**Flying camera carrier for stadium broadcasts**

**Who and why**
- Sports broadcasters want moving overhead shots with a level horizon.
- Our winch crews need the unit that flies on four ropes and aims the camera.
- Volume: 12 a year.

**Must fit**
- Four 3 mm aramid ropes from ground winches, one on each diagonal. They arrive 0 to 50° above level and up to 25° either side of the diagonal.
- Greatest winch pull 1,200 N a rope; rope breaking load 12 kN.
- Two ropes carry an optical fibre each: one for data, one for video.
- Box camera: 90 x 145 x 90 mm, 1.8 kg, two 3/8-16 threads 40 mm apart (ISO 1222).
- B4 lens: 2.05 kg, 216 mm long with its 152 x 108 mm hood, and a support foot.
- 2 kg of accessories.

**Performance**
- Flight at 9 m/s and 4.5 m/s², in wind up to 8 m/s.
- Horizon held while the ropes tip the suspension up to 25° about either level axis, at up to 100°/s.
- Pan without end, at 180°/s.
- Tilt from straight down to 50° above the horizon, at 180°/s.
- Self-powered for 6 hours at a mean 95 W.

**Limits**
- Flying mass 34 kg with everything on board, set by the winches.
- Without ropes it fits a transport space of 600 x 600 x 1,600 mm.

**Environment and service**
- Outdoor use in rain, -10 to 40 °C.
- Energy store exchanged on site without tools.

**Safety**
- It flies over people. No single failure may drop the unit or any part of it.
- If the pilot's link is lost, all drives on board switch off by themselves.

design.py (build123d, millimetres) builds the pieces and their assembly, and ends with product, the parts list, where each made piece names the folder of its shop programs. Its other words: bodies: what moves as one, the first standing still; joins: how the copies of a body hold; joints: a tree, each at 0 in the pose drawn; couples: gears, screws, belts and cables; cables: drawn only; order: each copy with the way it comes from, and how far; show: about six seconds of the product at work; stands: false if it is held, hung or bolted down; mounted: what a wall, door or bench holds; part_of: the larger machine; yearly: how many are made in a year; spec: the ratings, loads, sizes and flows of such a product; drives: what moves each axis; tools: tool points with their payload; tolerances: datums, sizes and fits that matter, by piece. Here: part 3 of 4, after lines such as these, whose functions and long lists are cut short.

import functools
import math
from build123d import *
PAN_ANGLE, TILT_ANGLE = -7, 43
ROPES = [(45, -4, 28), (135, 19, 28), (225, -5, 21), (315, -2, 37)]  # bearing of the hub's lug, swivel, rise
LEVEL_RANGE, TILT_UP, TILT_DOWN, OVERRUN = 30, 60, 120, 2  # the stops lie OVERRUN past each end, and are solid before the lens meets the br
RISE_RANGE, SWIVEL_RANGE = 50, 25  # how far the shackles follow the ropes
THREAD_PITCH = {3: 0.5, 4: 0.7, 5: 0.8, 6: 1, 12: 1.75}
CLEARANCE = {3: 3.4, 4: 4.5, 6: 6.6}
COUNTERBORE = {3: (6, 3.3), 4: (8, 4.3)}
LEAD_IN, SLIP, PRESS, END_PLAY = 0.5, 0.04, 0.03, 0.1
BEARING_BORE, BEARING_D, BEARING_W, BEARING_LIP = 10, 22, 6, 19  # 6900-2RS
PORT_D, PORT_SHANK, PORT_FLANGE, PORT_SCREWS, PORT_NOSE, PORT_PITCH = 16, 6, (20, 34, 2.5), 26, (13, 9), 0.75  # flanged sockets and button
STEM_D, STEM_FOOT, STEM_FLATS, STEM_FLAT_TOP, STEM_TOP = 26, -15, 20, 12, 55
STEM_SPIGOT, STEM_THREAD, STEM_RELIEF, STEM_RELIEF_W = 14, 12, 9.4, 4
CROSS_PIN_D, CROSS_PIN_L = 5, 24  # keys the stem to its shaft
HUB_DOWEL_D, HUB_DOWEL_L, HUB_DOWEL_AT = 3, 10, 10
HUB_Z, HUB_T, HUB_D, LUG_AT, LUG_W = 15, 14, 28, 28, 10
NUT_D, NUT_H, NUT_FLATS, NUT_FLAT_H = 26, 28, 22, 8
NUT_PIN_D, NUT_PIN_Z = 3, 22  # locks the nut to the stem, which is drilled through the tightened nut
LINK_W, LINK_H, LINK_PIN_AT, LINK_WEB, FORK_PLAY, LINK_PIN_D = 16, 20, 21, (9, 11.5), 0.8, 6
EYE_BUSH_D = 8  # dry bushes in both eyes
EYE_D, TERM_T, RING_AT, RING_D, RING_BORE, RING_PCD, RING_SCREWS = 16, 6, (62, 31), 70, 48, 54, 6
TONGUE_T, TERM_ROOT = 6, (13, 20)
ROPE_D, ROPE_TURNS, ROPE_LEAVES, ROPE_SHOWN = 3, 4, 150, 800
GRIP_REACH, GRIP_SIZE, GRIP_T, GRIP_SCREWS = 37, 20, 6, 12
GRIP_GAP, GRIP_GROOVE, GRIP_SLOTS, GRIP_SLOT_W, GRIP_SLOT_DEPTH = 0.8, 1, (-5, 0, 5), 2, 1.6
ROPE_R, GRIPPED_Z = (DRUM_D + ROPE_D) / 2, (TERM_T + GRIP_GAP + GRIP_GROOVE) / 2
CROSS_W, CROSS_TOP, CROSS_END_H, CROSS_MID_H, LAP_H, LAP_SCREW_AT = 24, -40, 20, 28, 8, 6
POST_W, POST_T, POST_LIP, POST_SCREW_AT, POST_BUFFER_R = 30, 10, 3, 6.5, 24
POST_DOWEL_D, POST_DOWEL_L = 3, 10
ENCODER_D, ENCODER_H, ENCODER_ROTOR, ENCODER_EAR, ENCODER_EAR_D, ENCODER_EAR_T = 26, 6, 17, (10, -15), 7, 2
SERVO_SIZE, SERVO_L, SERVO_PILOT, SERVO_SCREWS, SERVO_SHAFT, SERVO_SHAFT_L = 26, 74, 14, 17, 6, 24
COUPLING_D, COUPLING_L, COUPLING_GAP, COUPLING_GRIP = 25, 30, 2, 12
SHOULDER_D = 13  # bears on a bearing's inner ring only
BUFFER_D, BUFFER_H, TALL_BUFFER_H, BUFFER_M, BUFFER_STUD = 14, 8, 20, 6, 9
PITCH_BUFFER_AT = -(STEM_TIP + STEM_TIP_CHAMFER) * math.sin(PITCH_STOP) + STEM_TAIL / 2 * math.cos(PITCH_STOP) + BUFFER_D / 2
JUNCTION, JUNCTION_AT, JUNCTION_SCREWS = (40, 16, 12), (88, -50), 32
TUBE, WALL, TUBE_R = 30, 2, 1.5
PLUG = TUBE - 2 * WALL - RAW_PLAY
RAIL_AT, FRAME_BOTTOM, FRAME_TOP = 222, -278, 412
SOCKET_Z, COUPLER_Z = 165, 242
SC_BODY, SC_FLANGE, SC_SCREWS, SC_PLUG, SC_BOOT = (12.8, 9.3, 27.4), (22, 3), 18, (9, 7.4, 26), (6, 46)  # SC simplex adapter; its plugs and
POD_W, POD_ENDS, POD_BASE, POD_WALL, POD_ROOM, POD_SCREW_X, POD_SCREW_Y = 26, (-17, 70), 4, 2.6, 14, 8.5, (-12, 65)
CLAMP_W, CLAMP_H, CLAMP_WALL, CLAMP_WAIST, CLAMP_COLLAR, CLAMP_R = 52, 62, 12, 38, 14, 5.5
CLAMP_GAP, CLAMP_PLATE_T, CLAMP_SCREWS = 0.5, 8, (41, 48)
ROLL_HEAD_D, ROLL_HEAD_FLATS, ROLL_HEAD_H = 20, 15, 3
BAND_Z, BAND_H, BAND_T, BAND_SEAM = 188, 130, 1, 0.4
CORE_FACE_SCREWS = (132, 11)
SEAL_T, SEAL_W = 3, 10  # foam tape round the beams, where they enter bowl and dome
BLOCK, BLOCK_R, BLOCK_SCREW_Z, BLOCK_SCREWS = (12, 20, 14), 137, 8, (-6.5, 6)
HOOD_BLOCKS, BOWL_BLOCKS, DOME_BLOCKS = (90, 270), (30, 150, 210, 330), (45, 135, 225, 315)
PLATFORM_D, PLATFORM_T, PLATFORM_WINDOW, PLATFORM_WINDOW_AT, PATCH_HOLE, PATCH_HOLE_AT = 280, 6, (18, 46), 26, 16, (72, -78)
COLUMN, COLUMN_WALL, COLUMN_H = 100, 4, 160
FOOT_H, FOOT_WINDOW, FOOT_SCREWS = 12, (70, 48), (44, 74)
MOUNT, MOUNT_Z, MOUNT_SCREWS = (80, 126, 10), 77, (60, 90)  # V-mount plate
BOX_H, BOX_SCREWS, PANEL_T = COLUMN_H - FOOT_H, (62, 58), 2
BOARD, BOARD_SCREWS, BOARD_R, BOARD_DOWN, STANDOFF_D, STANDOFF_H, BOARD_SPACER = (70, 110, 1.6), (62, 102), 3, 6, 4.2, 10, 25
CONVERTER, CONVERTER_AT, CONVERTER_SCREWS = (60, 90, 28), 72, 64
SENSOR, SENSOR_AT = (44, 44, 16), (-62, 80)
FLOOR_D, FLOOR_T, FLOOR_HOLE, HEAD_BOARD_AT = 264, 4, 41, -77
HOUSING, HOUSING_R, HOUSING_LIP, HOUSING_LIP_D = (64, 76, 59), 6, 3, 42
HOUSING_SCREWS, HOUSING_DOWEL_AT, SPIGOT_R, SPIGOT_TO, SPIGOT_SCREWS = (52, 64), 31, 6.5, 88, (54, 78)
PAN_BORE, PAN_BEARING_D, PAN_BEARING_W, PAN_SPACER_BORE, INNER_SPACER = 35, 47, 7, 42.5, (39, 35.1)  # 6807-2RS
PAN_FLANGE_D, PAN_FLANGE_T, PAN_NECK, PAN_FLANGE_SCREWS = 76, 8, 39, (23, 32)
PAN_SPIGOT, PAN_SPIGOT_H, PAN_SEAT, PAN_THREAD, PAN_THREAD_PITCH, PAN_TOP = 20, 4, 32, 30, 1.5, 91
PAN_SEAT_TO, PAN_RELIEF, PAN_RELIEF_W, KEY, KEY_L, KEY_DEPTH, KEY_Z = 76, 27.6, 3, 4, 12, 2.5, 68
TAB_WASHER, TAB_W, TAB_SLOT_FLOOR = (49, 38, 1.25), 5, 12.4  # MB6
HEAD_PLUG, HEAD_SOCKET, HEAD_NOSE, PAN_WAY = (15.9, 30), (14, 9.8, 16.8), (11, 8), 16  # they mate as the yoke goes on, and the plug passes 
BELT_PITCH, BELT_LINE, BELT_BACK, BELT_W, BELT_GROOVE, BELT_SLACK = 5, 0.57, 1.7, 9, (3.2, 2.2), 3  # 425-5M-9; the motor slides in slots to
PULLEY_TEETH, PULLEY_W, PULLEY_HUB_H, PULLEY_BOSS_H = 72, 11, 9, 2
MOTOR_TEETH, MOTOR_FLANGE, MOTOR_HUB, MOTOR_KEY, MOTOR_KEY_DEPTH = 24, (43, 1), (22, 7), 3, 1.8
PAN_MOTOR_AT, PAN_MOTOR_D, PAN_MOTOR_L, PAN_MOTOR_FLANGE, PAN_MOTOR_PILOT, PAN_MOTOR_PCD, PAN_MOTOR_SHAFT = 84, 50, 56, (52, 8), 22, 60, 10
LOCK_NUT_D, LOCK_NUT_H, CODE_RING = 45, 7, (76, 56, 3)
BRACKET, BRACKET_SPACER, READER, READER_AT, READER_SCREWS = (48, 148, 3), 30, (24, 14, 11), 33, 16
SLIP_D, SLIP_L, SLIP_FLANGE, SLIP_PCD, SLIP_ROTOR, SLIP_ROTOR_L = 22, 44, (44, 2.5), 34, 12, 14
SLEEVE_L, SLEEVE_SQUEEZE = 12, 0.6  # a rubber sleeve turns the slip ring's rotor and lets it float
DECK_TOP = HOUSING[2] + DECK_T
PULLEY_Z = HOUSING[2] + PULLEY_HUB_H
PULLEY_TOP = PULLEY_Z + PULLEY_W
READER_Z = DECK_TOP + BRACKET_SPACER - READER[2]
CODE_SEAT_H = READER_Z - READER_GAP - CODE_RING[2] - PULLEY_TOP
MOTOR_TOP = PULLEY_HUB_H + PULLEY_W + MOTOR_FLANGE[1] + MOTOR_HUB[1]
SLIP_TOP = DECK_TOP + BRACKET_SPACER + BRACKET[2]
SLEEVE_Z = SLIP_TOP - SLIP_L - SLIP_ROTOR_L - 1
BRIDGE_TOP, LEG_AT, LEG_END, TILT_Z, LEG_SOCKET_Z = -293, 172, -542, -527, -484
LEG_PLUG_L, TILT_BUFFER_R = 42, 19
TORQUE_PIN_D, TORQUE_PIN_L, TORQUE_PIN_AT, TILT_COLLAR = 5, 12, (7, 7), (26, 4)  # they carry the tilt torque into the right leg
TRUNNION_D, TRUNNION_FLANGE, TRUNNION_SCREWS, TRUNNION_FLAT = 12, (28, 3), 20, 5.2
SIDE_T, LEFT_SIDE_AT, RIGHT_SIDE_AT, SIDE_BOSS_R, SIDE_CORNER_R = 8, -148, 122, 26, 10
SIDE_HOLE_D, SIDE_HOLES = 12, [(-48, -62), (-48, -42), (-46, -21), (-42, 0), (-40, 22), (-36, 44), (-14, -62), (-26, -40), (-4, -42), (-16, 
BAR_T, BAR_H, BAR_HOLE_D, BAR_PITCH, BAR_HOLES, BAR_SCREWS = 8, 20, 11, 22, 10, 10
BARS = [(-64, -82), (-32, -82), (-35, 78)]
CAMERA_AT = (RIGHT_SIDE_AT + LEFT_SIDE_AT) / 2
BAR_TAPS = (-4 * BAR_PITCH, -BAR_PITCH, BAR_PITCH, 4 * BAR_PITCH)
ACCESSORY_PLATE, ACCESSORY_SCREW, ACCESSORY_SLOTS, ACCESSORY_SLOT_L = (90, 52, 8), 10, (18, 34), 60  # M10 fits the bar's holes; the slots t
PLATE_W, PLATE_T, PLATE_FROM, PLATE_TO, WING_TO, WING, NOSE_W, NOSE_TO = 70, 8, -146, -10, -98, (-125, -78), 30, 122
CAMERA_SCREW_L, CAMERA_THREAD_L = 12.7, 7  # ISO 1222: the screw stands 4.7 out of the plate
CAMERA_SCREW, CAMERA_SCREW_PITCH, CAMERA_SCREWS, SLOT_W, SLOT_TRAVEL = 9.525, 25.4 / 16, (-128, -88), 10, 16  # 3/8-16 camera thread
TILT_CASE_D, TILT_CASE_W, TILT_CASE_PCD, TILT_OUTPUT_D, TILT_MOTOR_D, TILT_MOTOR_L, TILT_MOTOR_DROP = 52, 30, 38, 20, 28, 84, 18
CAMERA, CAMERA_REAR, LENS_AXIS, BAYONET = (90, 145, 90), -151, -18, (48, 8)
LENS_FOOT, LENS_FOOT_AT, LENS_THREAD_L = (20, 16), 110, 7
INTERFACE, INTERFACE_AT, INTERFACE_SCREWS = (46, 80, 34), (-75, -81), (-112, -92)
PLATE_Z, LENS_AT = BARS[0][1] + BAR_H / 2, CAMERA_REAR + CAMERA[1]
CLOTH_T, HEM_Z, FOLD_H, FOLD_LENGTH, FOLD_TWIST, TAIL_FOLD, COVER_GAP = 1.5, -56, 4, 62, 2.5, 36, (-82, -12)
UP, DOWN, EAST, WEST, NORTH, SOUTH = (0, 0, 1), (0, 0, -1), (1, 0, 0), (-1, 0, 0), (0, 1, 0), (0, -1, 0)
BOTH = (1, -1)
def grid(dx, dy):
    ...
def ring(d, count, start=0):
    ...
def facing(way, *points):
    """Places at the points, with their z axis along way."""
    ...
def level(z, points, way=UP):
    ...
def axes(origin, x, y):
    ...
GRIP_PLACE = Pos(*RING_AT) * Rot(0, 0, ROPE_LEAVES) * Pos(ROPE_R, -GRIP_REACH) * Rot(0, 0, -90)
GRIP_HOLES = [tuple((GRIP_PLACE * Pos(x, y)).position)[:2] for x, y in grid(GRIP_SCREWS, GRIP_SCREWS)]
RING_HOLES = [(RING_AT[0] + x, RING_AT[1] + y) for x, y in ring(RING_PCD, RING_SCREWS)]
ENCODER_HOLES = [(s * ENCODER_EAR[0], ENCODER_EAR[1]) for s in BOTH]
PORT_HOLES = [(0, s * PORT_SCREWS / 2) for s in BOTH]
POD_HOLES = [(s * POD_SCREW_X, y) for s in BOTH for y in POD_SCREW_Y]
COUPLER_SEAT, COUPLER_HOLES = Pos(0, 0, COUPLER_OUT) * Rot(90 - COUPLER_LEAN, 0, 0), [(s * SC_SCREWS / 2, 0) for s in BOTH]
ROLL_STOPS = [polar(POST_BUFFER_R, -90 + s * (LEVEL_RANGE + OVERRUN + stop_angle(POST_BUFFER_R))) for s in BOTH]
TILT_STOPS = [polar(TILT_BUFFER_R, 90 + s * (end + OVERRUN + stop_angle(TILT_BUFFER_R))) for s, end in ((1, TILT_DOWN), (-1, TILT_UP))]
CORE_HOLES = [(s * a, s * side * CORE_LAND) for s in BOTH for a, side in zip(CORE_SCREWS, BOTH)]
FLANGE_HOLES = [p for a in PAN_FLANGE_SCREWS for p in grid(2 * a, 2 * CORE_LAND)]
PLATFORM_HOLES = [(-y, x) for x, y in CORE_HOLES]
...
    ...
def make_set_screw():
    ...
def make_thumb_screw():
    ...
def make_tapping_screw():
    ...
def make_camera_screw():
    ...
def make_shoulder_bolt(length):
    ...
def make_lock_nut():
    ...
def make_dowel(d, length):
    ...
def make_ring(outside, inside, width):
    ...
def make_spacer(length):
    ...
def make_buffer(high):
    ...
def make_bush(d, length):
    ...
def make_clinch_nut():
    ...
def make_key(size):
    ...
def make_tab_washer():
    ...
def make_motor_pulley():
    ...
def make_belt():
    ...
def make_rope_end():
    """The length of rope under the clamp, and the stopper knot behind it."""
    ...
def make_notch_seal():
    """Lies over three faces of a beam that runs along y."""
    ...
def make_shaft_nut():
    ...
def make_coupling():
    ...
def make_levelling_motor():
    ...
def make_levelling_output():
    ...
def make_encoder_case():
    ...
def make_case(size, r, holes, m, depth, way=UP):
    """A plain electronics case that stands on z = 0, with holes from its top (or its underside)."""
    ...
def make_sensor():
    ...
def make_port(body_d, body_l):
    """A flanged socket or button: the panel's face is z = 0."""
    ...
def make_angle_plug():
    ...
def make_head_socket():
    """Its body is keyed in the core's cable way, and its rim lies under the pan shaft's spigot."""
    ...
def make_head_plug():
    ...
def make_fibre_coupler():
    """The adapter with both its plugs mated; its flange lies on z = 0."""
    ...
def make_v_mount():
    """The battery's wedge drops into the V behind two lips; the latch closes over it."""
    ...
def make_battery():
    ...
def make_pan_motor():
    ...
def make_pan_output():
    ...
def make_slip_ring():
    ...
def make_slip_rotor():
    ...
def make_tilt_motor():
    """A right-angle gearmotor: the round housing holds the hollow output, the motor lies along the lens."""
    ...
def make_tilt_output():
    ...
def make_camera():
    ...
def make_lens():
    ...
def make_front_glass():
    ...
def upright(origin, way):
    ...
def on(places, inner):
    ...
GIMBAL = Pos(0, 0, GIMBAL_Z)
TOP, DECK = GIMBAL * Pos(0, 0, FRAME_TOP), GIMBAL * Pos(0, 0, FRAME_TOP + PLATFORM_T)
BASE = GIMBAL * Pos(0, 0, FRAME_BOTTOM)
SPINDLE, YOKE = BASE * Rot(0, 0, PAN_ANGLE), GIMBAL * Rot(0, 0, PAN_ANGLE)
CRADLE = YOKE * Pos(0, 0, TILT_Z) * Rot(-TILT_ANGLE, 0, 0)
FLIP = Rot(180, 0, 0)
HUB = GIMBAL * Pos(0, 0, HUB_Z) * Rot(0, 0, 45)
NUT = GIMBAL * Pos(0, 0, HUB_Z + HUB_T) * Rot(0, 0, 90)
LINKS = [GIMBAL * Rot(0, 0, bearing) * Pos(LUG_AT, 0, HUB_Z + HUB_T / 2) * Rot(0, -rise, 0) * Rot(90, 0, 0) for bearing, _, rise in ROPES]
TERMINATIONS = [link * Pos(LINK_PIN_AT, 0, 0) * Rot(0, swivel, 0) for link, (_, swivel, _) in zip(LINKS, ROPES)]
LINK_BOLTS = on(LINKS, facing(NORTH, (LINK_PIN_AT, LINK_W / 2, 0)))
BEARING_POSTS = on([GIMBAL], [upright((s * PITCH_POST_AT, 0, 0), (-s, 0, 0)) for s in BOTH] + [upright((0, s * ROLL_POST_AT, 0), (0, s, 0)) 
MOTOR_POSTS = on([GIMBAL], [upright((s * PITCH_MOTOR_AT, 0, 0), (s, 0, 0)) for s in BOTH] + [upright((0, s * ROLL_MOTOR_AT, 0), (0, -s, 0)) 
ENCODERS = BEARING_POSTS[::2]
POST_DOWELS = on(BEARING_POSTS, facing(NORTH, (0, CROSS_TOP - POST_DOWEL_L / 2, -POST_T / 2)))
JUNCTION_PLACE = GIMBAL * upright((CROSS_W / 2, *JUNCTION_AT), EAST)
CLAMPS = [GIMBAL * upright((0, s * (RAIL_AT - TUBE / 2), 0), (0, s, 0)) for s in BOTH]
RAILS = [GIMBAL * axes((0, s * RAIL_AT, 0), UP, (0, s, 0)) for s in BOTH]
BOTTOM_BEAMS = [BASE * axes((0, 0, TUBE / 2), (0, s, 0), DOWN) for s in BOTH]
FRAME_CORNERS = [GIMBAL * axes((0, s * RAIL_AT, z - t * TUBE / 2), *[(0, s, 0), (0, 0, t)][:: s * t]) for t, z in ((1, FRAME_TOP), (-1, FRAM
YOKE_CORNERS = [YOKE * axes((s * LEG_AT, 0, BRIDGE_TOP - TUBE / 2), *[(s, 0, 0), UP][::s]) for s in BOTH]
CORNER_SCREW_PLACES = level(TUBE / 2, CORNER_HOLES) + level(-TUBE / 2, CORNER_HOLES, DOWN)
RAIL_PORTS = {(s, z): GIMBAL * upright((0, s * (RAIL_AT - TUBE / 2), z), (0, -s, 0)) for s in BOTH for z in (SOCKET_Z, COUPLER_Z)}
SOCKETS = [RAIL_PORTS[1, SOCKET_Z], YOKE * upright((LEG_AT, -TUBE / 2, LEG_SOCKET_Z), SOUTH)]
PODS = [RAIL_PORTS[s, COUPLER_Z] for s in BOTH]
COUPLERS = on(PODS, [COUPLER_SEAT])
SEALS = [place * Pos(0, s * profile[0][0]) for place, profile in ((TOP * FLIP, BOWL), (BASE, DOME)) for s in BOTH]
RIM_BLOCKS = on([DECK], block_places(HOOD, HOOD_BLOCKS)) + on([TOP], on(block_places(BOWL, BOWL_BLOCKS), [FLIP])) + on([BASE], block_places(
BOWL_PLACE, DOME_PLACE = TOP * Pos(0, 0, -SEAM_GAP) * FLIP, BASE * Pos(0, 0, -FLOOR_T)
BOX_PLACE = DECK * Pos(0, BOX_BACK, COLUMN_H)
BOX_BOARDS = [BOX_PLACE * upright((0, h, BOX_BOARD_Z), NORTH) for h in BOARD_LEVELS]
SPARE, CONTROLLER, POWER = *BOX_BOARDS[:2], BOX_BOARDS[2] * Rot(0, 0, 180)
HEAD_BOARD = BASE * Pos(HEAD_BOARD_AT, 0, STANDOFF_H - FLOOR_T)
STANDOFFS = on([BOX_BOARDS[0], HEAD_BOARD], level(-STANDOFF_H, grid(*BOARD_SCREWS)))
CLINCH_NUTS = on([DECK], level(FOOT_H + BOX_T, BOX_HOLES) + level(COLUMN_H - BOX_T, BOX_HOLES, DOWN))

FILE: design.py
CONVERTERS = [TOP * Pos(s * CONVERTER_AT, 0, -CONVERTER[2]) for s in BOTH]
MOTOR_SHAFT = BASE * Pos(PAN_MOTOR_AT, 0, HOUSING[2]) * Rot(0, 0, PAN_ANGLE * PULLEY_TEETH / MOTOR_TEETH)
HEAD_JOINT = YOKE * Pos(0, 0, BRIDGE_TOP - (TUBE - PLUG) / 2 - PAN_SPIGOT_H)
PAN_BEARINGS = [BASE * Pos(0, 0, z) for z in (HOUSING_LIP, HOUSING[2] - PAN_BEARING_W)]
LEGS = [YOKE * axes((s * LEG_AT, 0, TILT_Z), UP, (s, 0, 0)) for s in BOTH]
TRUNNIONS = [YOKE * axes((s * (LEG_AT + TUBE / 2), 0, TILT_Z), UP, (0, s, 0)) for s in BOTH]
SIDES = [CRADLE * upright((x, 0, 0), EAST) for x in (RIGHT_SIDE_AT, LEFT_SIDE_AT)]
PLATE = CRADLE * Pos(CAMERA_AT, 0, PLATE_Z)
ACCESSORY = CRADLE * upright((CAMERA_AT + BAR_PITCH, BARS[2][0] + BAR_T / 2, BARS[2][1]), NORTH)
LENS_PLACE = CRADLE * upright((CAMERA_AT, LENS_AT, LENS_AXIS), NORTH)
HEM = CRADLE * Pos(CAMERA_AT, 0, HEM_Z)
SENSORS = [TOP * Pos(*SENSOR_AT) * FLIP, CRADLE * Pos(CAMERA_AT + BAR_TAPS[0], (BARS[0][0] + BARS[1][0]) / 2, BARS[0][1] - BAR_H / 2) * FLIP]
BEARINGS = on(BEARING_POSTS + SIDES[:1], [Pos(0, 0, -BEARING_W)]) + SIDES[1:]
BUFFERS = on(BEARING_POSTS[2:], [Pos(0, -POST_BUFFER_R)]) + on(LEGS[1:], across([(TILT_BUFFER_R, 0)], -TUBE / 2))

CAP, BUTTON = "ISO4762", "ISO7380"
SCREWS = {  # standard, thread, length, places; all are stainless and set with thread lock, or with a nylon patch where they are undone on site
    "Ring screw": (CAP, 3, 12, on(TERMINATIONS, level(-TERM_T / 2, RING_HOLES, DOWN))),
    "Rope clamp screw": (CAP, 3, 12, on(TERMINATIONS, level(TERM_T / 2 + GRIP_GAP + GRIP_T, GRIP_HOLES))),
    "Lap screw": (CAP, 4, 16, on([GIMBAL], level(CROSS_TOP - CROSS_MID_H, [(0, s * LAP_SCREW_AT) for s in BOTH], DOWN))),
    "Long post screw": (CAP, 4, 35, on(BEARING_POSTS[:2], facing(SOUTH, *[(s * POST_SCREW_AT, CROSS_TOP - CROSS_MID_H, -POST_T / 2) for s in BOTH]))),
    "Post screw": (CAP, 4, 30, on(BEARING_POSTS[2:] + MOTOR_POSTS, facing(SOUTH, *[(s * POST_SCREW_AT, CROSS_TOP - CROSS_END_H, -POST_T / 2) for s in BOTH]))),
    "Levelling motor screw": (CAP, 3, 12, on(MOTOR_POSTS, level(COUNTERBORE[3][1] - POST_T, grid(SERVO_SCREWS, SERVO_SCREWS), DOWN))),
    "Junction screw": (CAP, 3, 18, on([JUNCTION_PLACE], level(JUNCTION[2], [(s * JUNCTION_SCREWS / 2, 0) for s in BOTH]))),
    "Encoder screw": (BUTTON, 3, 8, on(ENCODERS, level(ENCODER_EAR_T, ENCODER_HOLES))),
    "Roll stop screw": (CAP, 4, 6, on(CLAMPS, level(-CLAMP_WALL, ROLL_STOPS, DOWN))),
    "Clamp screw": (CAP, 4, 12, on(CLAMPS, level(TUBE + CLAMP_PLATE_T - COUNTERBORE[4][1], grid(*CLAMP_SCREWS)))),
    "Frame corner screw": (BUTTON, 4, 10, on(FRAME_CORNERS, CORNER_SCREW_PLACES)),
    "Socket screw": (BUTTON, 3, 6, on([SOCKETS[0], RAIL_PORTS[-1, SOCKET_Z], SOCKETS[1]], level(PORT_FLANGE[2], PORT_HOLES))),
    "Coupler housing screw": (BUTTON, 3, 8, on(PODS, level(POD_BASE, POD_HOLES))),
    "Spigot screw": (BUTTON, 4, 10, on([BASE], level(TUBE, SPIGOT_HOLES))),
    "Floor screw": (BUTTON, 4, 12, on([BASE], level(-FLOOR_T, SPIGOT_HOLES + grid(*HOUSING_SCREWS), DOWN))),
    "Platform screw": (BUTTON, 4, 16, on([DECK], level(0, PLATFORM_HOLES))),
    "Foot screw": (BUTTON, 4, 16, on([TOP], level(0, grid(*FOOT_SCREWS), DOWN))),
    "Battery frame screw": (BUTTON, 4, 10, on([DECK], COLUMN_FOOT_HOLES)),
    "Mount screw": (CAP, 3, 8, on([DECK], on(MOUNT_HOLES, [Pos(0, 0, MOUNT[2] / 2)]))),
    "Box screw": (CAP, 3, 14, on([DECK], level(COUNTERBORE[3][1], BOX_HOLES, DOWN))),
    "Panel screw": (BUTTON, 3, 6, on([DECK], level(COLUMN_H + PANEL_T, BOX_HOLES))),
    "Board screw": (BUTTON, 3, 6, on([BOX_BOARDS[2], HEAD_BOARD], level(BOARD[2], grid(*BOARD_SCREWS)))),
    "Converter screw": (BUTTON, 4, 12, on([DECK], level(0, CONVERTER_HOLES))),
    "Frame sensor screw": (CAP, 4, 14, on(SENSORS[:1], level(SENSOR[2] / 2, SENSOR_HOLES))),
    "Rim block screw": (BUTTON, 3, 10, [place * p for k, place in enumerate(RIM_BLOCKS) for p in level(-(PLATFORM_T if k < len(HOOD_BLOCKS + BOWL_BLOCKS) else FLOOR_T), [(BLOCK_SCREWS[0], s * BLOCK_SCREWS[1]) for s in BOTH], DOWN)]),
    "Cover screw": (BUTTON, 4, 10, on([BOWL_PLACE], BOWL_SCREWS) + on([DOME_PLACE], DOME_SCREWS)),
    "Deck screw": (BUTTON, 4, 12, on([BASE], level(DECK_TOP, grid(*HOUSING_SCREWS)))),
    "Pan motor screw": (BUTTON, 4, 12, on([BASE], level(DECK_TOP, PAN_MOTOR_HOLES))),
    "Bracket screw": (CAP, 3, 8, on([BASE], level(SLIP_TOP, DECK_EARS + READER_HOLES))),
    "Slip ring screw": (BUTTON, 3, 6, on([BASE], level(SLIP_TOP + SLIP_FLANGE[1], SLIP_HOLES))),
    "Yoke corner screw": (BUTTON, 4, 10, on(YOKE_CORNERS, CORNER_SCREW_PLACES)),
    "Core screw": (BUTTON, 4, 10, on([YOKE], level(BRIDGE_TOP, CORE_HOLES) + level(BRIDGE_TOP - TUBE, CORE_HOLES, DOWN))),
    "Bridge screw": (BUTTON, 4, 8, on([YOKE], [p for s in BOTH for p in facing((0, s, 0), *[(x, s * TUBE / 2, BRIDGE_TOP - TUBE / 2 + z) for x, z in grid(*CORE_FACE_SCREWS)])])),
    "Pan flange screw": (CAP, 4, 35, on([YOKE], level(BRIDGE_TOP - TUBE, FLANGE_HOLES, DOWN))),
    "Trunnion screw": (CAP, 3, 12, on(TRUNNIONS, level(-TRUNNION_FLANGE[1], [(s * TRUNNION_SCREWS / 2, 0) for s in BOTH], DOWN))),
    "Bar screw": (CAP, 4, 16, on(SIDES[:1], level(0, BAR_END_HOLES)) + on(SIDES[1:], level(0, BAR_END_HOLES, DOWN))),
    "Tilt motor screw": (CAP, 4, 16, on(SIDES[:1], level(-SIDE_T, ring(TILT_CASE_PCD, 4, 45), DOWN))),
    "Tilt stop screw": (CAP, 4, 6, on(SIDES[1:], level(0, TILT_STOPS, DOWN))),
    "Plate screw": (CAP, 4, 12, on([PLATE], level(PLATE_T - COUNTERBORE[4][1], PLATE_HOLES))),
    "Accessory plate screw": (CAP, ACCESSORY_SCREW, 16, on([ACCESSORY], level(-BAR_T, ACCESSORY_HOLES, DOWN))),
    "Interface screw": (CAP, 4, 16, on([PLATE], level(0, INTERFACE_HOLES, DOWN))),
    "Lens screw": (CAP, 4, 14, on([PLATE], level(0, [(0, LENS_AT + LENS_FOOT_AT)], DOWN))),
    "Cradle sensor screw": (CAP, 4, 16, on(SENSORS[1:], level(SENSOR[2] / 2, SENSOR_HOLES))),
}


def each(places, piece):
    return [place * piece for place in places]


def screws(name):
    return each(SCREWS[name][3], make_screw(*SCREWS[name][:3]))


if __name__ == "__main__":
    assembly = Compound(children=[
        GIMBAL * make_stem(),  # Stem-1
        GIMBAL * axes((0, 0, 0), UP, SOUTH) * make_pitch_shaft(),  # Pitch shaft-1
        GIMBAL * upright((0, -CROSS_PIN_L / 2, 0), NORTH) * make_dowel(CROSS_PIN_D, CROSS_PIN_L),  # Cross pin-1
        GIMBAL * Pos(0, HUB_DOWEL_AT, HUB_Z - HUB_DOWEL_L / 2) * make_dowel(HUB_DOWEL_D, HUB_DOWEL_L),  # Hub dowel-1
        HUB * make_rope_hub(),  # Rope hub-1
        *each(on([HUB], on(LUG_EYES, [FLIP])), make_ring(EYE_BUSH_D + PRESS, LINK_PIN_D, LUG_W)),  # Hub bush
        NUT * make_hub_nut(),  # Hub nut-1
        NUT * upright((-NUT_FLATS / 2, 0, NUT_PIN_Z), EAST) * make_dowel(NUT_PIN_D, NUT_FLATS),  # Nut pin-1
        *each([SPINDLE * upright((0, HEAD_PLUG[0] / 2 + 6, BRIDGE_TOP - FRAME_BOTTOM + PAN_FLANGE_T / 2), NORTH), MOTOR_SHAFT * upright((-PAN_MOTOR_SHAFT / 2 - 6, 0, MOTOR_TOP - MOTOR_HUB[1] / 2), WEST)], make_set_screw()),  # Set screw
        *each(LINKS, make_rope_link()),  # Rope link
        *each(on(LINKS, [Pos(0, 0, LINK_H / 2)]), make_shoulder_bolt(LINK_H)),  # Link bolt
        *each(LINK_BOLTS, make_shoulder_bolt(LINK_W)),  # Termination bolt
        *each(on(LINKS, [Pos(0, 0, -LINK_H / 2) * FLIP]) + on(LINK_BOLTS, [Pos(0, 0, -LINK_W) * FLIP]), make_lock_nut()),  # Lock nut
        *each(TERMINATIONS, make_termination()),  # Termination
        *each(on(TERMINATIONS, facing(NORTH, (0, -TONGUE_T / 2, 0))), make_ring(EYE_BUSH_D + PRESS, LINK_PIN_D, TONGUE_T)),  # Termination bush
        *each(on(TERMINATIONS, [Pos(*RING_AT, TERM_T / 2)]), make_rope_ring()),  # Rope ring
        *each(on(TERMINATIONS, [GRIP_PLACE * Pos(0, 0, TERM_T / 2 + GRIP_GAP)]), make_rope_clamp()),  # Rope clamp
        *each(on(TERMINATIONS, [GRIP_PLACE * upright((0, 0, GRIPPED_Z), EAST)]), make_rope_end()),  # Rope end
        GIMBAL * Pos(0, 0, CROSS_TOP) * Rot(0, 0, 90) * make_cross_beam(),  # Cross beam-1
        GIMBAL * Pos(0, 0, CROSS_TOP) * make_cross_arm(),  # Cross arm-1
        *each(BEARING_POSTS, make_bearing_post()),  # Bearing post
        *each(POST_DOWELS, make_dowel(POST_DOWEL_D, POST_DOWEL_L)),  # Post dowel
        *each(ENCODERS, make_encoder_case()),  # Levelling encoder
        *each(on(ENCODERS, [Pos(0, 0, 1)]), make_ring(ENCODER_ROTOR, SHOULDER_D, ENCODER_H - 1)),  # Levelling encoder rotor
        *each(MOTOR_POSTS, make_motor_post()),  # Motor post
        *each(BEARINGS, make_ring(13.8, BEARING_BORE, BEARING_W)),  # Bearing inner ring
        *each(BEARINGS, make_ring(BEARING_D, 14.4, BEARING_W)),  # Bearing outer ring
        *each(MOTOR_POSTS, make_levelling_motor()),  # Levelling motor
        *each(MOTOR_POSTS, make_levelling_output()),  # Levelling motor output

        *each(on(BEARING_POSTS, [Pos(0, 0, -POST_T - COUPLING_GAP - COUPLING_L)]), make_coupling()),  # Coupling
        *each([GIMBAL * Pos(0, s * PITCH_BUFFER_AT, CROSS_TOP) for s in BOTH], make_buffer(TALL_BUFFER_H)),  # Pitch buffer
        *each(BUFFERS, make_buffer(BUFFER_H)),  # Buffer
        JUNCTION_PLACE * make_case(JUNCTION, 3, [(s * JUNCTION_SCREWS / 2, 0) for s in BOTH], CLEARANCE[3], JUNCTION[2]),  # Motor junction-1
        *each(CLAMPS, make_rail_clamp()),  # Rail clamp
        *each(on(CLAMPS, [Pos(0, 0, TUBE)]), make_clamp_plate()),  # Clamp plate
        *each(on(CLAMPS, [Pos(0, 0, -ROLL_HEAD_H - END_PLAY) * FLIP]), make_roll_trunnion()),  # Roll trunnion
        *each(RAILS, make_rail()),  # Rail
        TOP * axes((0, 0, -TUBE / 2), NORTH, UP) * make_top_beam(),  # Top beam-1
        *each(BOTTOM_BEAMS, make_bottom_beam()),  # Bottom beam
        *each(FRAME_CORNERS + YOKE_CORNERS, make_corner_block()),  # Corner block
        *each([TOP * Pos(0, 0, -TUBE / 2) * Rot(0, 0, 90), YOKE * Pos(0, 0, BRIDGE_TOP - TUBE / 2)], make_beam_core()),  # Beam core
        *each(SOCKETS, make_port(*PORT_NOSE)),  # Socket
        *each(SOCKETS, make_angle_plug()),  # Plug
        RAIL_PORTS[-1, SOCKET_Z] * make_port(12, 5),  # Power button-1
        *each(PODS, make_coupler_housing()),  # Coupler housing
        *each(COUPLERS, make_fibre_coupler()),  # Fibre coupler
        *each(on(COUPLERS, level(SC_FLANGE[1], COUPLER_HOLES)), make_tapping_screw()),  # Coupler screw
        *each(SEALS, make_notch_seal()),  # Notch seal
        GIMBAL * Pos(0, 0, BAND_Z) * make_white_band(),  # White band-1
        TOP * make_platform(),  # Platform-1
        DECK * Pos(*PATCH_HOLE_AT) * make_bush(PATCH_HOLE, PLATFORM_T),  # Platform bush-1
        *each(RIM_BLOCKS, make_rim_block()),  # Rim block
        TOP * make_hood(),  # Hood-1
        *each(on([TOP], HOOD_SCREWS), make_thumb_screw()),  # Thumb screw
        BOWL_PLACE * make_bowl(),  # Bowl-1
        DECK * make_battery_foot(),  # Battery foot-1
        DECK * make_battery_frame(),  # Battery frame-1
        *each(on([DECK], MOUNT_PLACES), make_v_mount()),  # V-mount plate
        *each(on([DECK], MOUNT_PLACES), make_battery()),  # Battery
        BOX_PLACE * make_controller_box(),  # Controller box-1
        *each(CLINCH_NUTS, make_clinch_nut()),  # Clinch nut
        DECK * Pos(0, 0, COLUMN_H) * make_controller_panel(),  # Controller panel-1
        POWER * make_power_board(),  # Power board-1
        *each([CONTROLLER, SPARE, HEAD_BOARD], make_servo_board()),  # Servo board
        *each(STANDOFFS, make_ring(STANDOFF_D, 3, STANDOFF_H)),  # Standoff
        *each(on(BOX_BOARDS[:2], level(BOARD[2], grid(*BOARD_SCREWS))), make_spacer(BOARD_SPACER)),  # Spacer
        *each(on([BASE], level(DECK_TOP, DECK_EARS)), make_spacer(BRACKET_SPACER)),  # Bracket spacer
        CONVERTERS[0] * make_case(CONVERTER, 3, [(0, s * CONVERTER_SCREWS / 2) for s in BOTH], 4, 8),  # Network switch-1
        CONVERTERS[1] * make_case(CONVERTER, 3, [(0, s * CONVERTER_SCREWS / 2) for s in BOTH], 4, 8),  # Video converter-1
        *each(SENSORS, make_sensor()),  # Inertial sensor
        BASE * make_pan_housing(),  # Pan housing-1
        BASE * make_dome_floor(),  # Dome floor-1
        DOME_PLACE * make_dome(),  # Dome-1
        *each(PAN_BEARINGS, make_ring(40.4, PAN_BORE, PAN_BEARING_W)),  # Pan bearing inner ring
        *each(PAN_BEARINGS, make_ring(PAN_BEARING_D, 41, PAN_BEARING_W)),  # Pan bearing outer ring
        PAN_BEARINGS[0] * Pos(0, 0, PAN_BEARING_W) * make_pan_spacer(),  # Pan spacer-1
        PAN_BEARINGS[0] * Pos(0, 0, PAN_BEARING_W) * make_pan_inner_spacer(),  # Pan inner spacer-1
        *each(on([BASE], level(HOUSING[2] - 7, DECK_DOWELS)), make_dowel(4, 12)),  # Deck dowel
        BASE * Pos(0, 0, HOUSING[2]) * make_pan_deck(),  # Pan deck-1
        BASE * Pos(PAN_MOTOR_AT, 0, HOUSING[2]) * make_pan_motor(),  # Pan motor-1
        MOTOR_SHAFT * make_pan_output(),  # Pan motor output-1
        MOTOR_SHAFT * Pos(PAN_MOTOR_SHAFT / 2 - MOTOR_KEY_DEPTH, 0, PULLEY_HUB_H + KEY_L / 2) * make_key(MOTOR_KEY),  # Motor key-1
        MOTOR_SHAFT * Pos(0, 0, PULLEY_HUB_H) * make_motor_pulley(),  # Motor pulley-1
        BASE * Pos(0, 0, PULLEY_Z + (PULLEY_W - BELT_W) / 2) * make_belt(),  # Pan belt-1
        SPINDLE * make_pan_shaft(),  # Pan shaft-1
        SPINDLE * Pos(PAN_SEAT / 2 - KEY_DEPTH, 0, KEY_Z) * make_key(KEY),  # Key-1
        SPINDLE * Pos(0, 0, PULLEY_Z) * make_pan_pulley(),  # Pan pulley-1
        SPINDLE * Pos(0, 0, PULLEY_TOP + PULLEY_BOSS_H) * make_tab_washer(),  # Tab washer-1
        SPINDLE * Pos(0, 0, PULLEY_TOP + PULLEY_BOSS_H + TAB_WASHER[2]) * make_shaft_nut(),  # Shaft nut-1
        SPINDLE * Pos(0, 0, PULLEY_TOP + CODE_SEAT_H) * make_ring(*CODE_RING),  # Pan encoder ring-1
        BASE * Pos(0, READER_AT, READER_Z) * make_case(READER, 2, [(x, 0) for x, _ in READER_HOLES], 3, 7),  # Pan encoder head-1
        BASE * Pos(0, 0, DECK_TOP + BRACKET_SPACER) * make_slip_ring_bracket(),  # Slip ring bracket-1
        BASE * Pos(0, 0, SLIP_TOP) * make_slip_ring(),  # Slip ring stator-1
        SPINDLE * Pos(0, 0, SLIP_TOP) * make_slip_rotor(),  # Slip ring rotor-1
        SPINDLE * Pos(0, 0, SLEEVE_Z) * make_ring(SLIP_D + 1 + SLEEVE_SQUEEZE, SLIP_ROTOR - SLEEVE_SQUEEZE, SLEEVE_L),  # Drive sleeve-1
        HEAD_JOINT * Pos(0, 0, 1) * make_head_plug(),  # Head plug-1
        HEAD_JOINT * make_head_socket(),  # Head socket-1
        YOKE * axes((0, 0, BRIDGE_TOP - TUBE / 2), EAST, UP) * make_yoke_bridge(),  # Yoke bridge-1
        LEGS[0] * make_right_leg(),  # Right leg-1
        LEGS[1] * make_left_leg(),  # Left leg-1
        *each(on(LEGS, [Rot(-90, 0, 0)]), make_leg_plug()),  # Leg plug
        TRUNNIONS[0] * make_drive_trunnion(),  # Drive trunnion-1
        TRUNNIONS[0] * Pos(TORQUE_PIN_AT[0], -TORQUE_PIN_AT[1], -TRUNNION_FLANGE[1]) * make_dowel(TORQUE_PIN_D, TORQUE_PIN_L),  # Torque pin-1
        TRUNNIONS[1] * make_idler_trunnion(),  # Idler trunnion-1
        SIDES[0] * make_right_cradle_side(),  # Right cradle side-1
        SIDES[1] * make_left_cradle_side(),  # Left cradle side-1
        *each([SIDES[0] * Pos(*SIDE_HOLES[1]), SIDES[1] * Pos(*SIDE_HOLES[0]) * FLIP], make_bush(SIDE_HOLE_D, SIDE_T)),  # Cradle bush
        *each([CRADLE * Pos(CAMERA_AT, y, z) for y, z in BARS], make_cradle_bar()),  # Cradle bar
        SIDES[0] * make_tilt_motor(),  # Tilt motor-1
        TRUNNIONS[0] * Pos(0, 0, LEG_AT + TUBE / 2 - RIGHT_SIDE_AT - TILT_CASE_W) * make_tilt_output(),  # Tilt motor output-1
        PLATE * make_camera_plate(),  # Camera plate-1
        ACCESSORY * make_accessory_plate(),  # Accessory plate-1
        PLATE * Pos(0, 0, PLATE_T) * make_camera(),  # Camera-1
        *each(on([PLATE], level(0, [(0, y) for y in CAMERA_SCREWS], DOWN)), make_camera_screw()),  # Camera screw
        LENS_PLACE * make_lens(),  # Lens-1
        LENS_PLACE * make_front_glass(),  # Front glass-1
        PLATE * Pos(*INTERFACE_AT, PLATE_T) * make_case(INTERFACE, 6, [(0, y - INTERFACE_AT[1]) for y in INTERFACE_SCREWS], 4, 10, DOWN),  # Camera interface-1
        LENS_PLACE * make_lens_band(),  # Lens band-1
        HEM * make_rain_cover_top(),  # Rain cover top-1
        HEM * Rot(0, 180, 0) * make_rain_cover_tail(),  # Rain cover tail-1
        HEM * Rot(0, 180, 0) * make_rain_cover_belly(),  # Rain cover belly-1
        *screws("Ring screw"),  # Ring screw
        *screws("Rope clamp screw"),  # Rope clamp screw
        *screws("Lap screw"),  # Lap screw
        *screws("Long post screw"),  # Long post screw
        *screws("Post screw"),  # Post screw
        *screws("Levelling motor screw"),  # Levelling motor screw
        *screws("Junction screw"),  # Junction screw
        *screws("Encoder screw"),  # Encoder screw
        *screws("Roll stop screw"),  # Roll stop screw
        *screws("Clamp screw"),  # Clamp screw
        *screws("Frame corner screw"),  # Frame corner screw
        *screws("Socket screw"),  # Socket screw
        *screws("Coupler housing screw"),  # Coupler housing screw
        *screws("Spigot screw"),  # Spigot screw
        *screws("Floor screw"),  # Floor screw
        *screws("Platform screw"),  # Platform screw
        *screws("Foot screw"),  # Foot screw
        *screws("Battery frame screw"),  # Battery frame screw
        *screws("Mount screw"),  # Mount screw
        *screws("Box screw"),  # Box screw
        *screws("Panel screw"),  # Panel screw
        *screws("Board screw"),  # Board screw
        *screws("Converter screw"),  # Converter screw
        *screws("Frame sensor screw"),  # Frame sensor screw
        *screws("Rim block screw"),  # Rim block screw
        *screws("Cover screw"),  # Cover screw
        *screws("Deck screw"),  # Deck screw
        *screws("Pan motor screw"),  # Pan motor screw
        *screws("Bracket screw"),  # Bracket screw
        *screws("Slip ring screw"),  # Slip ring screw
        *screws("Yoke corner screw"),  # Yoke corner screw
        *screws("Core screw"),  # Core screw
        *screws("Bridge screw"),  # Bridge screw
        *screws("Pan flange screw"),  # Pan flange screw
        *screws("Trunnion screw"),  # Trunnion screw
        *screws("Bar screw"),  # Bar screw
        *screws("Tilt motor screw"),  # Tilt motor screw
        *screws("Tilt stop screw"),  # Tilt stop screw
        *screws("Plate screw"),  # Plate screw
        *screws("Accessory plate screw"),  # Accessory plate screw
        *screws("Interface screw"),  # Interface screw
        *screws("Lens screw"),  # Lens screw
        *screws("Cradle sensor screw"),  # Cradle sensor screw
    ])


# ================================================================ product
def copies(name, *numbers):
    """The copies with these numbers, or all screws of that name."""
    return [f"{name}-{n}" for n in numbers or range(1, len(SCREWS[name][3]) + 1)]


def span(name, first, last):
    return copies(name, *range(first, last + 1))


def at(place, *point):
    return [round(v, 3) for v in (place * Pos(*point or (0, 0, 0))).position]


def way(place, direction=UP):
    return [round(b - a, 5) for a, b in zip(place.position, (place * Pos(*direction)).position)]


def put(names, direction=UP, travel=40):
    return {"put": [names] if isinstance(names, str) else names, "from": list(direction), "travel": travel}


def driven(name, first=1, last=None):
    """Steps that drive these screws home, one step for each direction."""
    length, places, steps = *SCREWS[name][2:], {}
    for k in range(first, (last or len(places)) + 1):
        steps.setdefault(tuple(round(v, 4) + 0 for v in way(places[k - 1])), []).append(f"{name}-{k}")
    return [put(names, direction, length + 2) for direction, names in steps.items()]


def group(name, *steps):
    return {"group": name, "steps": list(steps)}


def bearing(k, kind="Bearing"):
    return [f"{kind} inner ring-{k}", f"{kind} outer ring-{k}"]


def encoder(k):
    return [put([f"Levelling encoder-{k}", f"Levelling encoder rotor-{k}"], way(ENCODERS[k - 1]), 10), *driven("Encoder screw", 2 * k - 1, 2 * k)]


def thread(male, d, start, end, pitch=None):
    return {"male": male, "d": d, "pitch": pitch or THREAD_PITCH[d], "from": list(start), "to": list(end)}


def taps(d, points, z0, z1, pitch=None):
    return [thread(False, d, (x, y, z0), (x, y, z1), pitch) for x, y in points]


def made(name, material, finish, **more):
    return name, {"folder": name.lower().replace(" ", "_"), "material": material, "finish": finish, **more}


def bought(name, what, grams, finish="black plastic", **more):
    return name, {"bought": what, "grams": grams, "finish": finish, **more}


AL, AL_HARD, AL_TUBE, AL_SHEET, AL_SOFT, STAINLESS = "aluminium 6061-T6", "aluminium 7075-T6", "aluminium 6063-T6", "aluminium 5052-H32", "aluminium 3003-H14", "stainless steel 303"
BLACK, SLATE, CLOTH_BLUE = "#23262d anodised aluminium", "#4a5672 anodised aluminium", "#2f3884 fabric"
BREECH_LOCK = thread(False, BAYONET[0], *[(0, LENS_AT - y, LENS_AXIS - PLATE_Z - PLATE_T) for y in (0, BAYONET[1])], 1)
LEVELLING = "coreless DC servo motor 24 V 17 W, 22 mm, 11000 rpm, four-stage planetary gearbox 26 mm, 546:1, 4.5 N m, 6.2 N m peak, with encoder, IP65"
PAN_DRIVE = "brushless servo actuator 24 V 50 W, 50 mm with square flange and keyed shaft, 5000 rpm, strain wave gear size 11, 50:1, 3.5 N m, with encoder"
TILT_DRIVE = "brushless servo motor 24 V 40 W, 28 mm, 6000 rpm, right-angle hypoid gearbox 120:1, 4 N m, hollow shaft with clamp collar, with absolute encoder, IP65"
SLIP_RING, PAN_ENCODER = "capsule slip ring 22 mm, 24 ways of 2 A with Ethernet and HD-SDI", "absolute magnetic ring encoder 19 bit, 5 V"
LEVEL_ENCODER, ZOOM = "absolute magnetic hollow-shaft encoder 14 bit, 5 V, RS-485, IP67", "wide-angle B4 zoom lens 11 x 4.7 with hood, support foot and zoom, focus and iris servos 12 V"
CONNECTOR, HEAD_CONNECTOR = (f"keyed hybrid connector, 24 ways of 4 A 60 V and one 75 ohm coaxial way, {kind}" for kind in ("IP67, flanged socket with angled plug", "blind-mating socket and plug"))

PIECES = dict([
    made("Stem", STAINLESS, "stainless steel", threads=[thread(True, STEM_THREAD, (0, 0, STEM_TOP), (0, 0, HUB_Z + HUB_T - 1 + STEM_RELIEF_W))]),
    made("Hub nut", AL_HARD, "#d81e12 anodised aluminium", threads=taps(STEM_THREAD, [(0, 0)], 0, NUT_H)),
    *[made(name, STAINLESS, "stainless steel") for name in ("Pitch shaft", "Roll trunnion", "Drive trunnion", "Idler trunnion", "Pan shaft", "Pan inner spacer")],
    made("Coupler housing", "PA12", "black plastic"),
    *[made(name, AL_HARD, BLACK) for name in ("Rope hub", "Rope link", "Termination")],
    made("Rope ring", AL, "#9aa0ad anodised aluminium"),
    *[made(name, AL, BLACK) for name in ("Rope clamp", "Bearing post", "Motor post", "Corner block", "Beam core", "Rim block", "Battery foot", "Pan housing", "Pan spacer", "Pan deck", "Pan pulley", "Leg plug", "Right cradle side", "Left cradle side", "Cradle bar", "Camera plate", "Accessory plate")],
    *[made(name, AL, SLATE) for name in ("Cross beam", "Cross arm", "Rail clamp", "Clamp plate")],
    *[made(name, AL_TUBE, SLATE) for name in ("Rail", "Top beam", "Bottom beam", "Yoke bridge", "Right leg", "Left leg", "Battery frame")],
    *[made(name, AL_SHEET, BLACK) for name in ("Platform", "Dome floor", "Slip ring bracket", "Controller box", "Controller panel")],
    made("Hood", AL_SOFT, "#1c1d20 paint"), made("Bowl", AL_SOFT, "#1c1d20 paint"), made("Dome", AL_SOFT, "#939db4 paint"),
    made("White band", "fabric", "white fabric"), made("Lens band", "fabric", "black fabric"),
    *[made(f"Rain cover {panel}", "fabric", CLOTH_BLUE) for panel in COVER_PANELS],
    made("Power board", "FR4", "green"), made("Servo board", "FR4", "green"),
    *[(name, {"bought": f"{standard} M{m}x{length}", "finish": "stainless steel"}) for name, (standard, m, length, _) in SCREWS.items()],
    *[(name, {"bought": what, "finish": "stainless steel"}) for name, what in (
        ("Cross pin", f"ISO2338 {CROSS_PIN_D}x{CROSS_PIN_L}"), ("Torque pin", f"ISO2338 {TORQUE_PIN_D}x{TORQUE_PIN_L}"), ("Hub dowel", f"ISO2338 {HUB_DOWEL_D}x{HUB_DOWEL_L}"), ("Deck dowel", "ISO2338 4x12"),
        ("Post dowel", f"ISO2338 {POST_DOWEL_D}x{POST_DOWEL_L}"), ("Set screw", "ISO4026 M4x6"), ("Coupler screw", "TAPPING 2.2x9.5"),
        ("Lock nut", "ISO7040 M5"), ("Clinch nut", "CLINCH M3"), ("Standoff", f"STANDOFF M3x{STANDOFF_H}"))],
    *[bought(f"Bearing {side} ring", "deep-groove ball bearing 6900-2RS, 10 x 22 x 6, stainless", grams, "stainless steel") for side, grams in (("inner", 3), ("outer", 7))],
    *[bought(name, f"ISO 7379 shoulder screw 6 x {length}, M5, stainless", 8, "stainless steel", threads=[thread(True, 5, (0, 0, -length), (0, 0, -length - 9.5))]) for name, length in (("Link bolt", LINK_H), ("Termination bolt", LINK_W))],
    *[bought(name, f"ISO 3547 dry bush {LINK_PIN_D} x {EYE_BUSH_D} x {length}, PTFE on bronze", grams, "bronze") for name, length, grams in (("Hub bush", LUG_W, 1.8), ("Termination bush", TONGUE_T, 1.1))],
    bought("Nut pin", f"ISO 8752 spring pin {NUT_PIN_D} x {NUT_FLATS}, stainless", 0.8, "stainless steel"),
    bought("Rope end", f"aramid rope {ROPE_D} mm with polyester jacket, with a stopper knot", 1, "white fabric", material="fabric"),
    bought("Thumb screw", "DIN 464 knurled thumb screw M4 x 10 with nylon locking patch, stainless", 8, "stainless steel", threads=[thread(True, 4, (0, 0, 0), (0, 0, -10))]),
    bought("Camera screw", "socket cap screw 3/8-16 x 1/2 inch, stainless", 15, "stainless steel", threads=[thread(True, CAMERA_SCREW, (0, 0, 0), (0, 0, -CAMERA_SCREW_L), CAMERA_SCREW_PITCH)]),
    *[bought(name, f"hexagon spacer M3 x {length}, male and female, stainless", length / 5, "stainless steel", threads=[thread(True, 3, (0, 0, 0), (0, 0, -5)), *taps(3, [(0, 0)], length, length - 7)])
      for name, length in (("Spacer", BOARD_SPACER), ("Bracket spacer", BRACKET_SPACER))],
    *[bought(name, f"stop pin {BUFFER_D} x {high}, polyurethane on a 10 mm stainless core with M{BUFFER_M} stud", grams, "black rubber", threads=[thread(True, BUFFER_M, (0, 0, 0), (0, 0, -BUFFER_STUD))])
      for name, high, grams in (("Buffer", BUFFER_H, 7), ("Pitch buffer", TALL_BUFFER_H, 15))],
    *[bought(name, f"nylon snap bush for a {d} mm hole", 1, material="nylon") for name, d in (("Platform bush", PATCH_HOLE), ("Cradle bush", SIDE_HOLE_D))],
    bought("Drive sleeve", "silicone rubber sleeve 23.6 x 11.4 x 12, 50 Shore A", 5, "black rubber", material="silicone"),
    *[bought(name, f"DIN 6885 A parallel key {size} x {size} x {KEY_L}", grams, "steel") for name, size, grams in (("Key", KEY, 1.4), ("Motor key", MOTOR_KEY, 0.8))],
    bought("Notch seal", f"self-adhesive closed-cell EPDM foam tape {SEAL_T} x {SEAL_W}", 0.3, "black rubber", material="foam"),
    bought("Pan belt", "toothed belt 425-5M-9, glass cord, low-backlash profile", 15, "black rubber", material="rubber"),
    bought("Motor pulley", f"flanged aluminium belt pulley {MOTOR_TEETH}-5M-9, bore {PAN_MOTOR_SHAFT} with keyway and set screw hole", 40, "aluminium",
           threads=[thread(False, 4, *[(-d / 2, 0, MOTOR_TOP - PULLEY_HUB_H - MOTOR_HUB[1] / 2) for d in (MOTOR_HUB[0], PAN_MOTOR_SHAFT)])]),
    bought("Tab washer", "DIN 5406 tab washer MB6", 8, "zinc steel"),  # one tab is bent into the nut's slot
    bought("Shaft nut", "DIN 981 slotted shaft nut KM6, M30 x 1.5", 43, "zinc steel", threads=taps(PAN_THREAD, [(0, 0)], 0, LOCK_NUT_H, PAN_THREAD_PITCH)),
    *[bought(f"Pan bearing {side} ring", "thin-section ball bearing 6807-2RS, 35 x 47 x 7", 14, "steel") for side in ("inner", "outer")],
    bought("Coupling", "backlash-free elastomer coupling 25 x 30 with clamp hubs, D-bores 6 and 10, 9 N m", 30, "#8d95a3 anodised aluminium"),
    bought("Levelling motor", LEVELLING, 200, SLATE, threads=taps(3, grid(SERVO_SCREWS, SERVO_SCREWS), 0, 7)),
    bought("Levelling motor output", LEVELLING, 10, "steel"),
    bought("Levelling encoder", LEVEL_ENCODER, 8), bought("Levelling encoder rotor", LEVEL_ENCODER, 3, "steel"),
    bought("Motor junction", "six-way motor and encoder junction box IP67", 15),
    bought("Socket", CONNECTOR, 22, "nickel", threads=[thread(True, PORT_NOSE[0], (0, 0, PORT_FLANGE[2]), (0, 0, PORT_NOSE[1]), PORT_PITCH)]),
    bought("Plug", CONNECTOR, 30, threads=taps(PORT_NOSE[0], [(0, 0)], PORT_FLANGE[2], PORT_NOSE[1], PORT_PITCH)),
    bought("Head socket", HEAD_CONNECTOR, 10, "nickel"), bought("Head plug", HEAD_CONNECTOR, 20, "nickel"),
    bought("Power button", "latching push button switch IP67 with two-hole flange, 36 V 2 A", 20, "stainless steel"),
    bought("Fibre coupler", "flanged SC single-mode adapter with two SC plugs", 10, "blue plastic"),
    bought("V-mount plate", "V-mount battery plate with spring latch, top release lever and contacts", 240),
    bought("Battery", "V-mount lithium-ion battery 14.4 V 190 Wh with protection circuit and thermistor", 1060, "dark grey plastic"),
    *[bought(name, what, 240, "grey paint", threads=taps(4, [(0, s * CONVERTER_SCREWS / 2) for s in BOTH], CONVERTER[2], CONVERTER[2] - 8)) for name, what in (
        ("Network switch", "Ethernet switch with fibre media converter 12 V 4 W"), ("Video converter", "HD-SDI to fibre converter 12 V 3 W"))],
    bought("Inertial sensor", "inertial measurement unit 5 V 0.5 W IP67, RS-485", 55, BLACK),
    bought("Pan motor", PAN_DRIVE, 520, BLACK, threads=taps(4, ring(PAN_MOTOR_PCD, 4, 45), 0, -PAN_MOTOR_FLANGE[1])), bought("Pan motor output", PAN_DRIVE, 22, "steel"),
    bought("Pan encoder ring", PAN_ENCODER, 35, "steel"),
    bought("Pan encoder head", PAN_ENCODER, 8, threads=taps(3, [(x, 0) for x, _ in READER_HOLES], READER[2], READER[2] - 7)),
    bought("Slip ring stator", SLIP_RING, 55), bought("Slip ring rotor", SLIP_RING, 15),
    bought("Tilt motor", TILT_DRIVE, 540, BLACK, threads=taps(4, ring(TILT_CASE_PCD, 4, 45), 0, 10)), bought("Tilt motor output", TILT_DRIVE, 60, "steel"),
    bought("Camera", "HD broadcast box camera, 2/3 inch, B4 mount with breech-lock ring, 12 V 18 W", 1800, "dark grey paint", threads=[*taps(CAMERA_SCREW, [(0, y) for y in CAMERA_SCREWS], 0, CAMERA_THREAD_L, CAMERA_SCREW_PITCH), BREECH_LOCK]),
    bought("Lens", ZOOM, 1950, threads=[thread(True, BAYONET[0], (0, 0, 0), (0, 0, -BAYONET[1]), 1), thread(False, 4, *[(0, PLATE_Z + PLATE_T - LENS_AXIS + up, LENS_FOOT_AT) for up in (0, LENS_THREAD_L)])]),
    bought("Front glass", ZOOM, 100, "clear", material="glass"),
    bought("Camera interface", "camera and lens interface unit with Ethernet, serial ports and 28 V to 12 V converter, 40 W", 260, BLACK, threads=taps(4, [(0, y - INTERFACE_AT[1]) for y in INTERFACE_SCREWS], 0, 10)),
])

FOUR, TWO = (1, 2, 3, 4), (1, 2)
# To balance the dolly, its frame is set in the stand and the gimbal is slid along the scales: 35 mm down for the full payload, 35 mm up to lift the dome off.
BODIES = {
    "hub": [*[f"{n}-1" for n in ("Stem", "Pitch shaft", "Cross pin", "Hub dowel", "Rope hub", "Hub nut", "Nut pin", "Levelling encoder rotor")], *copies("Hub bush", *FOUR),
            *[c for n in ("Bearing inner ring", "Coupling", "Levelling motor output") for c in copies(n, *TWO)]],
    **{f"link {k}": [f"Rope link-{k}", f"Link bolt-{k}", f"Termination bolt-{k}", *copies("Lock nut", k, k + 4)] for k in FOUR},
    **{f"termination {k}": [*[f"{n}-{k}" for n in ("Termination", "Termination bush", "Rope ring", "Rope clamp", "Rope end")], *span("Ring screw", RING_SCREWS * (k - 1) + 1, RING_SCREWS * k), *span("Rope clamp screw", 4 * k - 3, 4 * k)] for k in FOUR},
    "cross": ["Cross beam-1", "Cross arm-1", "Motor junction-1", *[c for n in ("Bearing post", "Post dowel", "Motor post", "Bearing outer ring", "Levelling motor") for c in copies(n, *FOUR)],
              *[c for n in ("Pitch buffer", "Buffer", "Levelling encoder") for c in copies(n, *TWO)], *[c for n in ("Lap", "Long post", "Post", "Levelling motor", "Junction", "Encoder") for c in copies(f"{n} screw")]],
    "frame": [*[f"{n}-1" for n in ("Top beam", "Beam core", "Socket", "Plug", "Power button", "White band", "Platform", "Platform bush", "Hood", "Bowl", "Battery foot", "Battery frame", "Controller box", "Controller panel", "Power board", "Network switch",
                                   "Video converter", "Inertial sensor", "Pan housing", "Dome floor", "Dome", "Pan spacer", "Pan deck", "Pan motor", "Pan belt", "Pan encoder head", "Slip ring bracket", "Slip ring stator")],
              *[c for n in ("Rail clamp", "Clamp plate", "Roll trunnion", "Rail", "Bottom beam", "Coupler housing", "Fibre coupler", "Thumb screw", "Pan bearing outer ring", "Deck dowel", "Bracket spacer") for c in copies(n, *TWO)],
              *[c for n in ("Bearing inner ring", "Coupling", "Levelling motor output") for c in copies(n, 3, 4)], "Levelling encoder rotor-2",
              *[c for n in ("Corner block", "V-mount plate", "Battery", "Notch seal", "Coupler screw", "Socket screw") for c in copies(n, *FOUR)],
              *span("Rim block", 1, len(RIM_BLOCKS)), *span("Servo board", 1, 3), *[c for n in ("Standoff", "Clinch nut", "Spacer") for c in span(n, 1, 8)],
              *[c for n in ("Roll stop", "Clamp", "Frame corner", "Coupler housing", "Spigot", "Floor", "Platform", "Foot", "Battery frame", "Mount", "Box", "Panel", "Board", "Converter", "Frame sensor", "Rim block", "Cover", "Deck", "Pan motor", "Bracket", "Slip ring")
                for c in copies(f"{n} screw")]],
    "motor pulley": ["Pan motor output-1", "Motor key-1", "Motor pulley-1", "Set screw-2"],
    "yoke": [*[f"{n}-1" for n in ("Pan shaft", "Pan inner spacer", "Key", "Pan pulley", "Tab washer", "Shaft nut", "Pan encoder ring", "Slip ring rotor", "Drive sleeve", "Head plug", "Set screw", "Head socket",
                                  "Torque pin", "Yoke bridge", "Right leg", "Left leg", "Drive trunnion", "Idler trunnion", "Tilt motor output")],
             "Beam core-2", "Socket-2", "Plug-2", "Buffer-3", *copies("Pan bearing inner ring", *TWO), *copies("Leg plug", *TWO), *[c for n in ("Corner block", "Bearing inner ring", "Socket screw") for c in copies(n, 5, 6)],
             *[c for n in ("Yoke corner", "Core", "Bridge", "Pan flange", "Trunnion") for c in copies(f"{n} screw")]],
    "cradle": [*[f"{n}-1" for n in ("Right cradle side", "Left cradle side", "Tilt motor", "Camera plate", "Accessory plate", "Camera", "Lens", "Front glass", "Camera interface", "Lens band", "Rain cover top", "Rain cover tail", "Rain cover belly")],
               "Inertial sensor-2", *span("Cradle bar", 1, 3), *copies("Camera screw", *TWO), *copies("Cradle bush", *TWO), *copies("Bearing outer ring", 5, 6),
               *[c for n in ("Bar", "Tilt motor", "Tilt stop", "Plate", "Accessory plate", "Interface", "Lens", "Cradle sensor") for c in copies(f"{n} screw")]],
}

JOINS = [
    ["Cross pin-1", "Stem-1", "press"], ["Torque pin-1", "Leg plug-1", "press"], ["Hub dowel-1", "Stem-1", "press"], ["Nut pin-1", "Hub nut-1", "press"],
    *[join for k in FOUR for join in ([f"Hub bush-{k}", "Rope hub-1", "press"], [f"Termination bush-{k}", f"Termination-{k}", "press"], [f"Rope end-{k}", f"Rope clamp-{k}", "clamp"])],
    *[[f"Post dowel-{k}", "Cross arm-1" if k < 3 else "Cross beam-1", "press"] for k in FOUR],
    ["Levelling encoder rotor-1", "Pitch shaft-1", "glue"], ["Levelling encoder rotor-2", "Roll trunnion-1", "glue"],
    *[[f"Notch seal-{k}", beam, "glue"] for k, beam in enumerate(("Top beam-1", "Top beam-1", "Bottom beam-1", "Bottom beam-2"), 1)],
    *[[f"Bearing inner ring-{k}", shaft, "glue"] for k, shaft in enumerate(("Pitch shaft-1", "Pitch shaft-1", "Roll trunnion-1", "Roll trunnion-2", "Drive trunnion-1", "Idler trunnion-1"), 1)],
    *[[f"Bearing outer ring-{k}", seat, "press"] for k, seat in enumerate((*copies("Bearing post", *FOUR), "Right cradle side-1", "Left cradle side-1"), 1)],
    *[[f"Coupling-{k}", other, "clamp"] for k, shaft in enumerate(("Pitch shaft-1", "Pitch shaft-1", "Roll trunnion-1", "Roll trunnion-2"), 1) for other in (shaft, f"Levelling motor output-{k}")],
    *[[f"Roll trunnion-{k}", f"Rail clamp-{k}", "press"] for k in TWO],
    ["Pan bearing inner ring-1", "Pan shaft-1", "press"],
    *[[f"Deck dowel-{k}", "Pan housing-1", "press"] for k in TWO],
    *[[f"Standoff-{k}", "Controller box-1" if k < 5 else "Dome floor-1", "press"] for k in range(1, 9)],
    *[[f"Battery-{k}", f"V-mount plate-{k}", "snap"] for k in FOUR],
    ["Pan encoder ring-1", "Pan pulley-1", "glue"], ["Drive sleeve-1", "Pan shaft-1", "press"], ["Slip ring rotor-1", "Drive sleeve-1", "press"], ["Tilt motor output-1", "Drive trunnion-1", "clamp"],
    *[[f"Clinch nut-{k}", "Controller box-1", "press"] for k in range(1, 9)],
    ["Platform bush-1", "Platform-1", "snap"], ["Cradle bush-1", "Right cradle side-1", "snap"], ["Cradle bush-2", "Left cradle side-1", "snap"],
    *[["White band-1", f"Rail-{k}", "tie"] for k in TWO],  # wrapped on and closed with hook and loop
    ["Rain cover top-1", "Rain cover tail-1", "sew"], ["Rain cover top-1", "Rain cover belly-1", "sew"], ["Rain cover top-1", "Lens band-1", "sew"], ["Lens band-1", "Lens-1", "tie"],  # the band and one hem close with hook and loop
]

TILT_AXIS = way(YOKE, EAST)

JOINTS = [
    {"name": "pitch", "type": "hinge", "on": "hub", "moves": "cross", "at": at(GIMBAL), "axis": EAST, "range": [-LEVEL_RANGE, LEVEL_RANGE]},
    {"name": "roll", "type": "hinge", "on": "cross", "moves": "frame", "at": at(GIMBAL), "axis": NORTH, "range": [-LEVEL_RANGE, LEVEL_RANGE]},
    {"name": "pan", "type": "hinge", "on": "frame", "moves": "yoke", "at": at(BASE), "axis": UP},
    {"name": "pan motor", "type": "hinge", "on": "frame", "moves": "motor pulley", "at": at(MOTOR_SHAFT), "axis": UP},
    {"name": "tilt", "type": "hinge", "on": "yoke", "moves": "cradle", "at": at(CRADLE), "axis": TILT_AXIS, "range": [TILT_ANGLE - TILT_DOWN, TILT_ANGLE + TILT_UP]},
    # the shackles follow their ropes
    *[{"name": f"rope angle {k}", "type": "hinge", "on": "hub", "moves": f"link {k}", "at": at(link), "axis": way(link), "range": [-rise, RISE_RANGE - rise], "holds_by": "load"} for k, link, (_, _, rise) in zip(FOUR, LINKS, ROPES)],
    *[{"name": f"swivel {k}", "type": "hinge", "on": f"link {k}", "moves": f"termination {k}", "at": at(plate), "axis": way(plate, NORTH), "range": [-SWIVEL_RANGE - swivel, SWIVEL_RANGE - swivel], "holds_by": "load"}
      for k, plate, (_, swivel, _) in zip(FOUR, TERMINATIONS, ROPES)],
]

SIGHT, LIFT, SIDEWAYS = way(CRADLE, NORTH), way(CRADLE), (way(YOKE, EAST), way(YOKE, WEST))
ENDS = (NORTH, SOUTH)
